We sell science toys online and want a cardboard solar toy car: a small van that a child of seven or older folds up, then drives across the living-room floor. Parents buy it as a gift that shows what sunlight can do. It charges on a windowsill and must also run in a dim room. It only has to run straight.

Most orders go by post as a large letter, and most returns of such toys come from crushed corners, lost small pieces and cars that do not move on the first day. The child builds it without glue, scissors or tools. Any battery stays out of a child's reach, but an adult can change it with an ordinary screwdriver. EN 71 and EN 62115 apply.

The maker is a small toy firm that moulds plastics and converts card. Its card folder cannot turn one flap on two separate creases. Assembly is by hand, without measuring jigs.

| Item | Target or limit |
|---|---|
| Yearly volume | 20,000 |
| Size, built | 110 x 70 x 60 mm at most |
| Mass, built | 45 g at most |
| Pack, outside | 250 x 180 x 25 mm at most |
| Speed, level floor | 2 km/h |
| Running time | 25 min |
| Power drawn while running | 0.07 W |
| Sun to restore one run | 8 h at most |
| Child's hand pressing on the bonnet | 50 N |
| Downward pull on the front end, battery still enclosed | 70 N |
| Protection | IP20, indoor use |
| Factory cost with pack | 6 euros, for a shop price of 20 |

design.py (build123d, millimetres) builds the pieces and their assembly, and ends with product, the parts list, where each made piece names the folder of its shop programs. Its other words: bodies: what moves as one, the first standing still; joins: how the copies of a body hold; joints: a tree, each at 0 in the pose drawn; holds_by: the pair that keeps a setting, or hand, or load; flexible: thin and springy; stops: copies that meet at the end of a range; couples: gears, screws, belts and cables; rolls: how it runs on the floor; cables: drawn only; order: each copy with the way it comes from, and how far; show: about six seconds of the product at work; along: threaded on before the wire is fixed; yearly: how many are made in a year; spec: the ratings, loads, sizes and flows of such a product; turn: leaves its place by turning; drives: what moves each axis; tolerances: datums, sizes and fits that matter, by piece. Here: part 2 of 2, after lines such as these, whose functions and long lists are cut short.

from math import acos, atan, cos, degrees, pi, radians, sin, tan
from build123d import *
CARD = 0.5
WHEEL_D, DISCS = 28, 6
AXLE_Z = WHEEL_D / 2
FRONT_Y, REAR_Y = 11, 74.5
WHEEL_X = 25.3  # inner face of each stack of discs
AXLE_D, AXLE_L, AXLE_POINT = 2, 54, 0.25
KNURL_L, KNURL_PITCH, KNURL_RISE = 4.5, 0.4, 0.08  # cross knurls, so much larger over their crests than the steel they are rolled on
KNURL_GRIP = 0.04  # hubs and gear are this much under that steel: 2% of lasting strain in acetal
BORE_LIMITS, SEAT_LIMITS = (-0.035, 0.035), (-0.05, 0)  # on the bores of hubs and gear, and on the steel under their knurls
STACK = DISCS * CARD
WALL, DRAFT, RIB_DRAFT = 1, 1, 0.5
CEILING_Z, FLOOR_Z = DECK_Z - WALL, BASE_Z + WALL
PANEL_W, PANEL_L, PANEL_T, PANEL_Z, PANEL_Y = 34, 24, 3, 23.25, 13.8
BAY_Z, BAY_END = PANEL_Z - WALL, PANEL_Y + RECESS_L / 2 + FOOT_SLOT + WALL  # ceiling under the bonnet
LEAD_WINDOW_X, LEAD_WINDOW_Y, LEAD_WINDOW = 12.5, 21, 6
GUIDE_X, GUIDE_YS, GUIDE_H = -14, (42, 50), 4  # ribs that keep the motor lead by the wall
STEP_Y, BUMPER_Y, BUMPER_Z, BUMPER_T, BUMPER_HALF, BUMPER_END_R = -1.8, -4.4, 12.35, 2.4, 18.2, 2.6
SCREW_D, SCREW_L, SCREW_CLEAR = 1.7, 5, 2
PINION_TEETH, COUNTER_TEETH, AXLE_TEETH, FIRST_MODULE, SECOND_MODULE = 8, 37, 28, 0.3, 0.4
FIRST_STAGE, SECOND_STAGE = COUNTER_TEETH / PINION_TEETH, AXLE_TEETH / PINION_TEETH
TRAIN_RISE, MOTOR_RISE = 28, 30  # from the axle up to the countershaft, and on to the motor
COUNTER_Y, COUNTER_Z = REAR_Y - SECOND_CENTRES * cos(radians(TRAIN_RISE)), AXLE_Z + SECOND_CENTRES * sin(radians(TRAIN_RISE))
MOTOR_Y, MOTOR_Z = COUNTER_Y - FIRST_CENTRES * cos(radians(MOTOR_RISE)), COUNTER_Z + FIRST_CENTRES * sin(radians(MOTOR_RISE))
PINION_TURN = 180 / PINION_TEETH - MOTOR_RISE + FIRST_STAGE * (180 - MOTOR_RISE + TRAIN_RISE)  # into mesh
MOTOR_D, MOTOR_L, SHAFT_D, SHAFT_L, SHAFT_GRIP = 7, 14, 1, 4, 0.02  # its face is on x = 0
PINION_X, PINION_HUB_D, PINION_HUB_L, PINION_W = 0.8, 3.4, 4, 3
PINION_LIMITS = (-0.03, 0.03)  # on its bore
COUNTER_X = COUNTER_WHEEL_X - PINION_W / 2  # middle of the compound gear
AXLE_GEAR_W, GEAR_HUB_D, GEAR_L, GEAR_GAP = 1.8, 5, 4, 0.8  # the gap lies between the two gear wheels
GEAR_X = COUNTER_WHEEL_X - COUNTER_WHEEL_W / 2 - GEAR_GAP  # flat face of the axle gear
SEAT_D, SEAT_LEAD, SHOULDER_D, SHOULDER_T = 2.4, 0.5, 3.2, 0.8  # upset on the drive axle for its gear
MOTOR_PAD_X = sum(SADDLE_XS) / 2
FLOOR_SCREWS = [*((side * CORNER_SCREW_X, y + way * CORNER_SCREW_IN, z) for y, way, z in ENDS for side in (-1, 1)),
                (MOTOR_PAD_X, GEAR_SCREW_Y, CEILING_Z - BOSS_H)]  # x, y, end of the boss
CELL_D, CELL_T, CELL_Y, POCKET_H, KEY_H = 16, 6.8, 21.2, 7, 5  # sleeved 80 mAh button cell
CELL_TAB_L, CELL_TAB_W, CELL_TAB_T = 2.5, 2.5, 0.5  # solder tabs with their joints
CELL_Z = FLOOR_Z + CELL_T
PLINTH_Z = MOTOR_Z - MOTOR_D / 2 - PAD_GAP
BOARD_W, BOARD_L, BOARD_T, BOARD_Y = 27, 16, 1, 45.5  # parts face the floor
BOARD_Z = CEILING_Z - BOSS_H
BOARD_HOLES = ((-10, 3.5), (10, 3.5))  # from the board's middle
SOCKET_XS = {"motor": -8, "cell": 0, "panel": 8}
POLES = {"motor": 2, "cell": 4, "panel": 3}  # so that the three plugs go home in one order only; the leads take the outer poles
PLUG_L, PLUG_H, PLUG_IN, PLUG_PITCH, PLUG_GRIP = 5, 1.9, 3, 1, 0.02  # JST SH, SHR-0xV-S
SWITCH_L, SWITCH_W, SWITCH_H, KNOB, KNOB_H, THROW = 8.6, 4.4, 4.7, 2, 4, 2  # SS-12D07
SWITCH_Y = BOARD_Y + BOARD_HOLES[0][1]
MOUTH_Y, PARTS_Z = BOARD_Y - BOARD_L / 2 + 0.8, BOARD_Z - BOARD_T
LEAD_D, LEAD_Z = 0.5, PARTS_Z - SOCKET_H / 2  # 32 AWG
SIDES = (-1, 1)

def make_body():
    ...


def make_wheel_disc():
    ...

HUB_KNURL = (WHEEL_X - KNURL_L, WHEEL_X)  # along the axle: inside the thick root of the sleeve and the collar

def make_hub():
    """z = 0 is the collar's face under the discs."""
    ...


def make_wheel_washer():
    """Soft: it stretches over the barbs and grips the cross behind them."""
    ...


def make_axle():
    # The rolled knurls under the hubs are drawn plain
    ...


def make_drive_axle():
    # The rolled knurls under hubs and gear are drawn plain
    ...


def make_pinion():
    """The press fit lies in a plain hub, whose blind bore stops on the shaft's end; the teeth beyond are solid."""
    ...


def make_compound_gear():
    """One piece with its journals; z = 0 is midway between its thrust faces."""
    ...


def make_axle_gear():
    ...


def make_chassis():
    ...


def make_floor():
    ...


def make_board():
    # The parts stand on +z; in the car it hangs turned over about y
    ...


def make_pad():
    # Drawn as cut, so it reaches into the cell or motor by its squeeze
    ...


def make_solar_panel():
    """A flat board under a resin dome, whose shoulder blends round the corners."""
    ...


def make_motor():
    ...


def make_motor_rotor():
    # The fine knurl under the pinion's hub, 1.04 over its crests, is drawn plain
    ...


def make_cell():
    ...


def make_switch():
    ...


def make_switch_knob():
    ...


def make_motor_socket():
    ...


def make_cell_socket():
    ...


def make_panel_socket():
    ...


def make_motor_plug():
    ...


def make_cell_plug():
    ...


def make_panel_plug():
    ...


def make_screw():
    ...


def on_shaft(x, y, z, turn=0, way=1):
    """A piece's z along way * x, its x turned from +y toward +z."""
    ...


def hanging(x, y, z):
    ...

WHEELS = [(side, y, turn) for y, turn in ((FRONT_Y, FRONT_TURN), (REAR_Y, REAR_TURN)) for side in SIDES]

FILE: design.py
if __name__ == "__main__":
    hub, disc, washer, pad, screw = make_hub(), make_wheel_disc(), make_wheel_washer(), make_pad(), make_screw()
    assembly = Compound(children=[
        Location() * make_chassis(),  # Chassis-1
        Location() * make_floor(),  # Floor-1
        Location() * make_body(),  # Body-1
        Location((0, PANEL_Y, PANEL_Z)) * make_solar_panel(),  # Solar panel-1
        on_shaft(0, FRONT_Y, AXLE_Z) * make_axle(),  # Axle-1
        on_shaft(0, REAR_Y, AXLE_Z) * make_drive_axle(),  # Drive axle-1
        *[on_shaft(side * WHEEL_X, y, AXLE_Z, turn, side) * hub for side, y, turn in WHEELS],  # Hub
        *[on_shaft(side * (WHEEL_X + k * CARD), y, AXLE_Z, turn, side) * disc for side, y, turn in WHEELS for k in range(DISCS)],  # Wheel disc
        *[on_shaft(side * (WHEEL_X + STACK), y, AXLE_Z, turn, side) * washer for side, y, turn in WHEELS],  # Wheel washer
        on_shaft(GEAR_X, REAR_Y, AXLE_Z, 180 - TRAIN_RISE + 180 / AXLE_TEETH, -1) * make_axle_gear(),  # Axle gear-1
        on_shaft(COUNTER_X, COUNTER_Y, COUNTER_Z, -TRAIN_RISE) * make_compound_gear(),  # Compound gear-1
        on_shaft(PINION_X, MOTOR_Y, MOTOR_Z, PINION_TURN) * make_pinion(),  # Pinion-1
        on_shaft(0, MOTOR_Y, MOTOR_Z) * make_motor(),  # Motor-1
        on_shaft(0, MOTOR_Y, MOTOR_Z) * make_motor_rotor(),  # Motor rotor-1
        Location((0, CELL_Y, CELL_Z)) * make_cell(),  # Cell-1
        hanging(0, CELL_Y, BAY_Z) * pad,  # Pad-1
        Location((MOTOR_PAD_X, MOTOR_Y, PLINTH_Z)) * pad,  # Pad-2
        hanging(0, BOARD_Y, BOARD_Z) * make_board(),  # Board-1
        hanging(0, SWITCH_Y, PARTS_Z) * make_switch(),  # Switch-1
        hanging(THROW / 2, SWITCH_Y, PARTS_Z) * make_switch_knob(),  # Switch knob-1
        hanging(SOCKET_XS["motor"], MOUTH_Y, PARTS_Z) * make_motor_socket(),  # Motor socket-1
        hanging(SOCKET_XS["cell"], MOUTH_Y, PARTS_Z) * make_cell_socket(),  # Cell socket-1
        hanging(SOCKET_XS["panel"], MOUTH_Y, PARTS_Z) * make_panel_socket(),  # Panel socket-1
        hanging(SOCKET_XS["motor"], MOUTH_Y, PARTS_Z) * make_motor_plug(),  # Motor plug-1
        hanging(SOCKET_XS["cell"], MOUTH_Y, PARTS_Z) * make_cell_plug(),  # Cell plug-1
        hanging(SOCKET_XS["panel"], MOUTH_Y, PARTS_Z) * make_panel_plug(),  # Panel plug-1
        *[hanging(x, BOARD_Y + y, PARTS_Z) * screw for x, y in BOARD_HOLES],  # Screw
        *[hanging(x, y, z - WALL) * screw for x, y, z in FLOOR_SCREWS],  # Screw
    ])


AXLES = ("Axle-1", "Drive axle-1")
SOCKETS, PLUGS = ([f"{name.capitalize()} {part}-1" for name in POLES] for part in ("socket", "plug"))


def discs(*wheels):
    return [f"Wheel disc-{(wheel - 1) * DISCS + k + 1}" for wheel in wheels for k in range(DISCS)]


def wheel_set(axle):
    wheels = (2 * axle - 1, 2 * axle)
    return [AXLES[axle - 1], *(f"{name}-{wheel}" for wheel in wheels for name in ("Hub", "Wheel washer")), *discs(*wheels)]


def hubs_on(axle):
    return [{"put": [f"Hub-{2 * axle - 1 + k}"], "from": [side, 0, 0], "travel": 10} for k, side in enumerate(SIDES)]


def rolled_in(y, z, radius, rise, angle):
    """A gear wheel of that pitch radius rolls into mesh on its pinion as its shaft goes into the slots."""
    low = radius * sin(radians(angle / 2))
    return {"at": [0, y - radius / cos(radians(rise)) - low * tan(radians(rise)), z - low], "axis": [-1, 0, 0], "angle": angle}


# The leads' ways, as points with their directions; off is half a pitch, positive for the red lead
def motor_route(off):
    x, z = GUIDE_X - 2.3 - off, CEILING_Z - GUIDE_H / 2
    return [((-MOTOR_L, MOTOR_Y + off, MOTOR_Z), (-1, 0, 0)), ((x, MOTOR_Y - 2.3, MOTOR_Z), (0, -1, 0)), ((x, GUIDE_YS[1], z), (0, -1, 0)),
            ((x, MOUTH_Y, z), (0, -1, 0)), (((GUIDE_X - 2 + SOCKET_XS["motor"]) / 2, MOUTH_Y - 6 - off, BOARD_Z), (1, 0, -0.4))]


def cell_route(off):
    x, z = -CELL_D / 2 - CELL_TAB_L, CELL_Z - CELL_TAB_T / 2 if off < 0 else FLOOR_Z + CELL_TAB_T
    low = FLOOR_Z + 1.5 - off
    return [((x, CELL_Y, z), (-1, 0, 0)), ((x - 3.5 + off, CELL_Y + 5, (z + low) / 2), (0, 1, (low - z) / 10)),
            ((SOCKET_XS["cell"] - 6, MOUTH_Y - 6.5 - off, low), (1, 0, 0))]


def panel_route(off):
    x = LEAD_WINDOW_X + 2 * off
    return [((x, LEAD_WINDOW_Y, PANEL_Z), (0, 0, -1)), ((x, LEAD_WINDOW_Y + 4, BAY_Z - 3), (0, 1, -0.2))]


def lead_pair(name, route):
    """The red and the black lead from a part to its plug."""
    return [{"d": LEAD_D, "finish": f"{colour} plastic",
             "through": [["chassis", list(at), list(way)] for at, way in (*route(off), ((SOCKET_XS[name] + off * (POLES[name] - 1), MOUTH_Y + PLUG_IN - PLUG_L, LEAD_Z), (0, 1, 0)))]}
            for colour, off in (("red", PLUG_PITCH / 2), ("black", -PLUG_PITCH / 2))]


def held_to(limits, *rounds):
    """Bores or seats, each as (d, z), that keep these limits on their diameter."""
    return {"features": [{"at": [d / 2, 0, z], "size": list(limits)} for d, z in rounds]}


HUB_SEATS = [(AXLE_D, side * sum(HUB_KNURL) / 2) for side in SIDES]
GREY, KRAFT = "#7b7370 plastic", "#b89560 card"
MOTOR = "coreless DC motor 7 x 14, 1.2 V 0.1 W, 7500 rpm free, 0.46 mN m and 0.36 A stalled, finely knurled 1 mm shaft, anticlockwise seen from the shaft's end with plus on red, with lead"
SWITCH = "slide switch SPDT SS-12D07, 0.5 A 50 V DC, 4 mm knob"
RATED, STALL = 0.001, 0.0037  # N m at the axle: 0.08 mN m at 90 mA and 0.29 at 0.24 A, times 16, at 80% through the two meshes
BELOW = [0, 0, -1]

product = {
    "name": "Mini solar car",
    "yearly": 20000,
    "pieces": {
        "Chassis": {"folder": "chassis", "material": "ABS", "finish": GREY},
        "Floor": {"folder": "floor", "material": "ABS", "finish": GREY},
        "Body": {"folder": "body", "material": "card", "finish": KRAFT, "flexible": True},
        "Wheel disc": {"folder": "wheel_disc", "material": "card", "finish": KRAFT},
        "Hub": {"folder": "hub", "material": "acetal (POM)", "finish": GREY},
        "Wheel washer": {"folder": "wheel_washer", "material": "TPE", "finish": GREY},
        "Axle": {"folder": "axle", "material": "bolt steel 23MnB4", "finish": "nickel"},
        "Drive axle": {"folder": "drive_axle", "material": "bolt steel 23MnB4", "finish": "nickel"},
        "Axle gear": {"folder": "axle_gear", "material": "acetal (POM)", "finish": "white plastic"},
        "Compound gear": {"folder": "compound_gear", "material": "PA6", "finish": "#e8e0c8 plastic"},
        "Pinion": {"folder": "pinion", "material": "acetal (POM)", "finish": "white plastic"},
        "Board": {"folder": "board", "material": "FR4", "finish": "green plastic"},
        "Pad": {"folder": "pad", "material": "foam", "finish": "black foam"},
        "Solar panel": {"bought": f"polycrystalline solar panel 2 V 40 mA, 2.35 V open, epoxy-coated, {PANEL_W} x {PANEL_L} x {PANEL_T}, with lead", "finish": "#101218 plastic", "grams": 3},
        "Motor": {"bought": MOTOR, "finish": "nickel", "material": "steel", "grams": 2.4},
        "Motor rotor": {"bought": MOTOR, "finish": "steel", "material": "steel"},
        "Cell": {"bought": "NiMH button cell 1.2 V 80 mAh, for continuous overcharge at 8 mA, sleeved, with lead", "finish": "#2f7d46 plastic", "grams": 3.7},
        "Switch": {"bought": SWITCH, "finish": "nickel", "grams": 0.35},
        "Switch knob": {"bought": SWITCH, "finish": "black plastic", "grams": 0.05},
        **{f"{name.capitalize()} socket": {"bought": f"socket JST SM0{poles}B-SRSS-TB, {poles} poles, 1 A", "finish": "#eee8d8 plastic", "material": "PA6", "grams": 0.03 * poles}
           for name, poles in POLES.items()},
        **{f"{name.capitalize()} plug": {"bought": f"plug JST SHR-0{poles}V-S, {poles} poles, 1 A", "finish": "white plastic", "material": "PA6", "grams": 0.02 * poles}
           for name, poles in POLES.items()},
        "Screw": {"bought": f"TAPPING {SCREW_D}x{SCREW_L}"},
    },
    # Every pressed bore stays under the crests of its knurl
    "tolerances": {
        "Pinion": held_to(PINION_LIMITS, (SHAFT_D - SHAFT_GRIP, PINION_HUB_L / 2)),
        "Axle gear": held_to(BORE_LIMITS, (SEAT_D - KNURL_GRIP, GEAR_L / 2)),
        "Hub": held_to(BORE_LIMITS, (AXLE_D - KNURL_GRIP, -KNURL_L / 2)),
        "Axle": held_to(SEAT_LIMITS, HUB_SEATS[0]),  # one face from end to end
        "Drive axle": held_to(SEAT_LIMITS, *HUB_SEATS, (SEAT_D, GEAR_X - GEAR_L / 2)),
    },
    "bodies": {
        "chassis": ["Chassis-1"],
        "front wheels": wheel_set(1),
        "rear wheels": [*wheel_set(2), "Axle gear-1"],
        "compound gear": ["Compound gear-1"],
        "rotor": ["Motor rotor-1", "Pinion-1"],
        "knob": ["Switch knob-1"],
    },
    "joins": [
        ["Solar panel-1", "Chassis-1", "glue"], ["Floor-1", "Chassis-1", "snap"], ["Body-1", "Chassis-1", "snap"],
        ["Pad-1", "Chassis-1", "glue"], ["Pad-2", "Floor-1", "glue"], ["Switch-1", "Board-1", "solder"],
        ["Pinion-1", "Motor rotor-1", "press"], ["Axle gear-1", "Drive axle-1", "press"],
        *([f"Hub-{n}", AXLES[(n - 1) // 2], "press"] for n in range(1, 5)),
        *([f"Wheel washer-{n}", f"Hub-{n}", "snap"] for n in range(1, 5)),
        *([name, "Board-1", "solder"] for name in SOCKETS),
        *([*pair, "press"] for pair in zip(PLUGS, SOCKETS)),  # a friction lock that pulls apart by hand
    ],
    "joints": [
        {"name": "front axle", "type": "hinge", "on": "chassis", "moves": "front wheels", "at": [0, FRONT_Y, AXLE_Z], "axis": [1, 0, 0]},
        {"name": "rear axle", "type": "hinge", "on": "chassis", "moves": "rear wheels", "at": [0, REAR_Y, AXLE_Z], "axis": [1, 0, 0]},
        {"name": "countershaft", "type": "hinge", "on": "chassis", "moves": "compound gear", "at": [0, COUNTER_Y, COUNTER_Z], "axis": [1, 0, 0]},
        {"name": "motor shaft", "type": "hinge", "on": "chassis", "moves": "rotor", "at": [0, MOTOR_Y, MOTOR_Z], "axis": [1, 0, 0]},
        {"name": "switch", "type": "slide", "on": "chassis", "moves": "knob", "at": [THROW / 2, SWITCH_Y, PARTS_Z - SWITCH_H], "axis": [-1, 0, 0],
         "range": [0, THROW], "holds_by": ["Switch knob-1", "Switch-1"]},
    ],
    "stops": [{"joint": "switch", "at": at, "between": ["Switch knob-1", "Switch-1"]} for at in (0, THROW)],
    "couples": [
        {"follows": "countershaft", "drive": "rear axle", "ratio": -SECOND_STAGE, "between": ["Compound gear-1", "Axle gear-1"]},
        {"follows": "motor shaft", "drive": "countershaft", "ratio": -FIRST_STAGE, "between": ["Pinion-1", "Compound gear-1"]},
    ],
    "drives": [{"joint": "rear axle", "by": ["Motor-1", "Motor rotor-1"], "rated": RATED, "peak": STALL, "speed": 2300, "brake": False}],  # speed on a level floor
    "rolls": {"along": [0, -1, 0], "wheels": [["front axle", *discs(1, 2)], ["rear axle", *discs(3, 4)]], "driven_by": "rear axle"},
    # Charging rail: solar panel, by its lead to J1, through R1, the Schottky diode D1 and F1 into the cell, with the switch on or off.
    # So lightly loaded, the panel stands at 2.33 V in full sun. R1, 100 ohm, passes 8 mA into an empty cell (1.3 V) and 7 mA into a full one (1.42 V),
    # under the tenth of its capacity that the cell takes without end. Nearly six hours of sun give back the 27 mAh of a 25-minute run, six and a half if the panel is hot;
    # the panel only charges, and the car runs on the cell.
    # Drive rail: NiMH cell, 1.2 V, by its lead to J2, through the resettable fuse F1 and the switch SW1 to J3 and by the motor's lead:
    # 64 mA on a level floor, 0.24 A stalled behind cell and fuse. F1 holds 0.2 A and trips by 0.5 A.
    # SW1, rated 0.5 A, is the only stop; C1 lies across the motor. Leads are 32 AWG, plugs 1 A. There is no brake, encoder, sensor or fan.
    "cables": [
        *lead_pair("motor", motor_route), *lead_pair("cell", cell_route), *lead_pair("panel", panel_route),
    ],
    "order": [
        {"put": ["Chassis-1"]},
        {"put": ["Solar panel-1"], "from": [0, 0, 1], "travel": 8},
        # From here until the floor is on, the chassis lies on its deck, so that what is laid in stays in its slots
        {"group": "board", "steps": [
            {"put": ["Board-1"]},
            {"put": SOCKETS, "from": BELOW, "travel": 5},
            {"put": ["Switch-1", "Switch knob-1"], "from": BELOW, "travel": 5}]},
        {"put": ["@board"], "from": BELOW, "travel": 15},
        {"put": ["Screw-1", "Screw-2"], "from": BELOW, "travel": 15},
        {"group": "motor", "steps": [{"put": ["Motor-1", "Motor rotor-1"]}, {"put": ["Pinion-1"], "from": [1, 0, 0], "travel": 6}]},
        {"put": ["@motor"], "from": BELOW, "travel": 15},
        {"put": ["Compound gear-1"], "turn": rolled_in(COUNTER_Y, COUNTER_Z, FIRST_MODULE * COUNTER_TEETH / 2, MOTOR_RISE, 16), "from": BELOW, "travel": 15},
        # The gear is pressed up to the axle's shoulder, and each hub until it bottoms
        {"group": "rear axle", "steps": [{"put": ["Drive axle-1"]}, {"put": ["Axle gear-1"], "from": [1, 0, 0], "travel": 30}, *hubs_on(2)]},
        {"put": ["@rear axle"], "turn": rolled_in(REAR_Y, AXLE_Z, SECOND_MODULE * AXLE_TEETH / 2, TRAIN_RISE, 12), "from": BELOW, "travel": 15},
        {"group": "front axle", "steps": [{"put": ["Axle-1"]}, *hubs_on(1)]},
        {"put": ["@front axle"], "from": BELOW, "travel": 15},
        {"put": ["Pad-1"], "from": BELOW, "travel": 15},
        {"put": ["Cell-1"], "from": BELOW, "travel": 15},
        {"put": PLUGS, "path": [[0, -3.5, 0], [0, 0, -12]]},  # they come on their leads, and the panel's goes through its window first
        {"group": "floor", "steps": [{"put": ["Floor-1"]}, {"put": ["Pad-2"], "from": [0, 0, 1], "travel": 12}]},
        {"put": ["@floor"], "from": BELOW, "travel": 15},
        {"put": [f"Screw-{n}" for n in range(3, 3 + len(FLOOR_SCREWS))], "from": BELOW, "travel": 18},
        {"put": ["Body-1"], "from": [0, 0, 1], "travel": 20},  # its sides spring over their studs, then flaps and tongue are buttoned on
        *({"put": [name], "from": [side, 0, 0], "travel": 8}
          for wheel, (side, *_) in enumerate(WHEELS, 1) for name in (*discs(wheel), f"Wheel washer-{wheel}")),
    ],
    "show": [{"move": {"switch": THROW}, "seconds": 0.7}, {"move": {"rear axle": 1080}, "seconds": 4.5, "steady": True}, {"move": {"switch": 0}, "seconds": 0.7}],
    "spec": {"size": [94, 62, 55], "grams": 39, "volts": 1.2, "watts": 0.077, "run_hours": 0.42, "ip": 20,
             "loads": [{"joint": "rear axle", "newton_metres": STALL}, {"joint": "switch", "newtons": 3},
                       {"on": "Solar panel-1", "newtons": 50, "way": BELOW, "at": [0, PANEL_Y, PANEL_Z + PANEL_T]},
                       {"on": "Floor-1", "newtons": 70, "way": BELOW, "at": [0, BUMPER_Y + BUMPER_T / 2, BUMPER_Z + BUMPER_T / 2]}]},
}
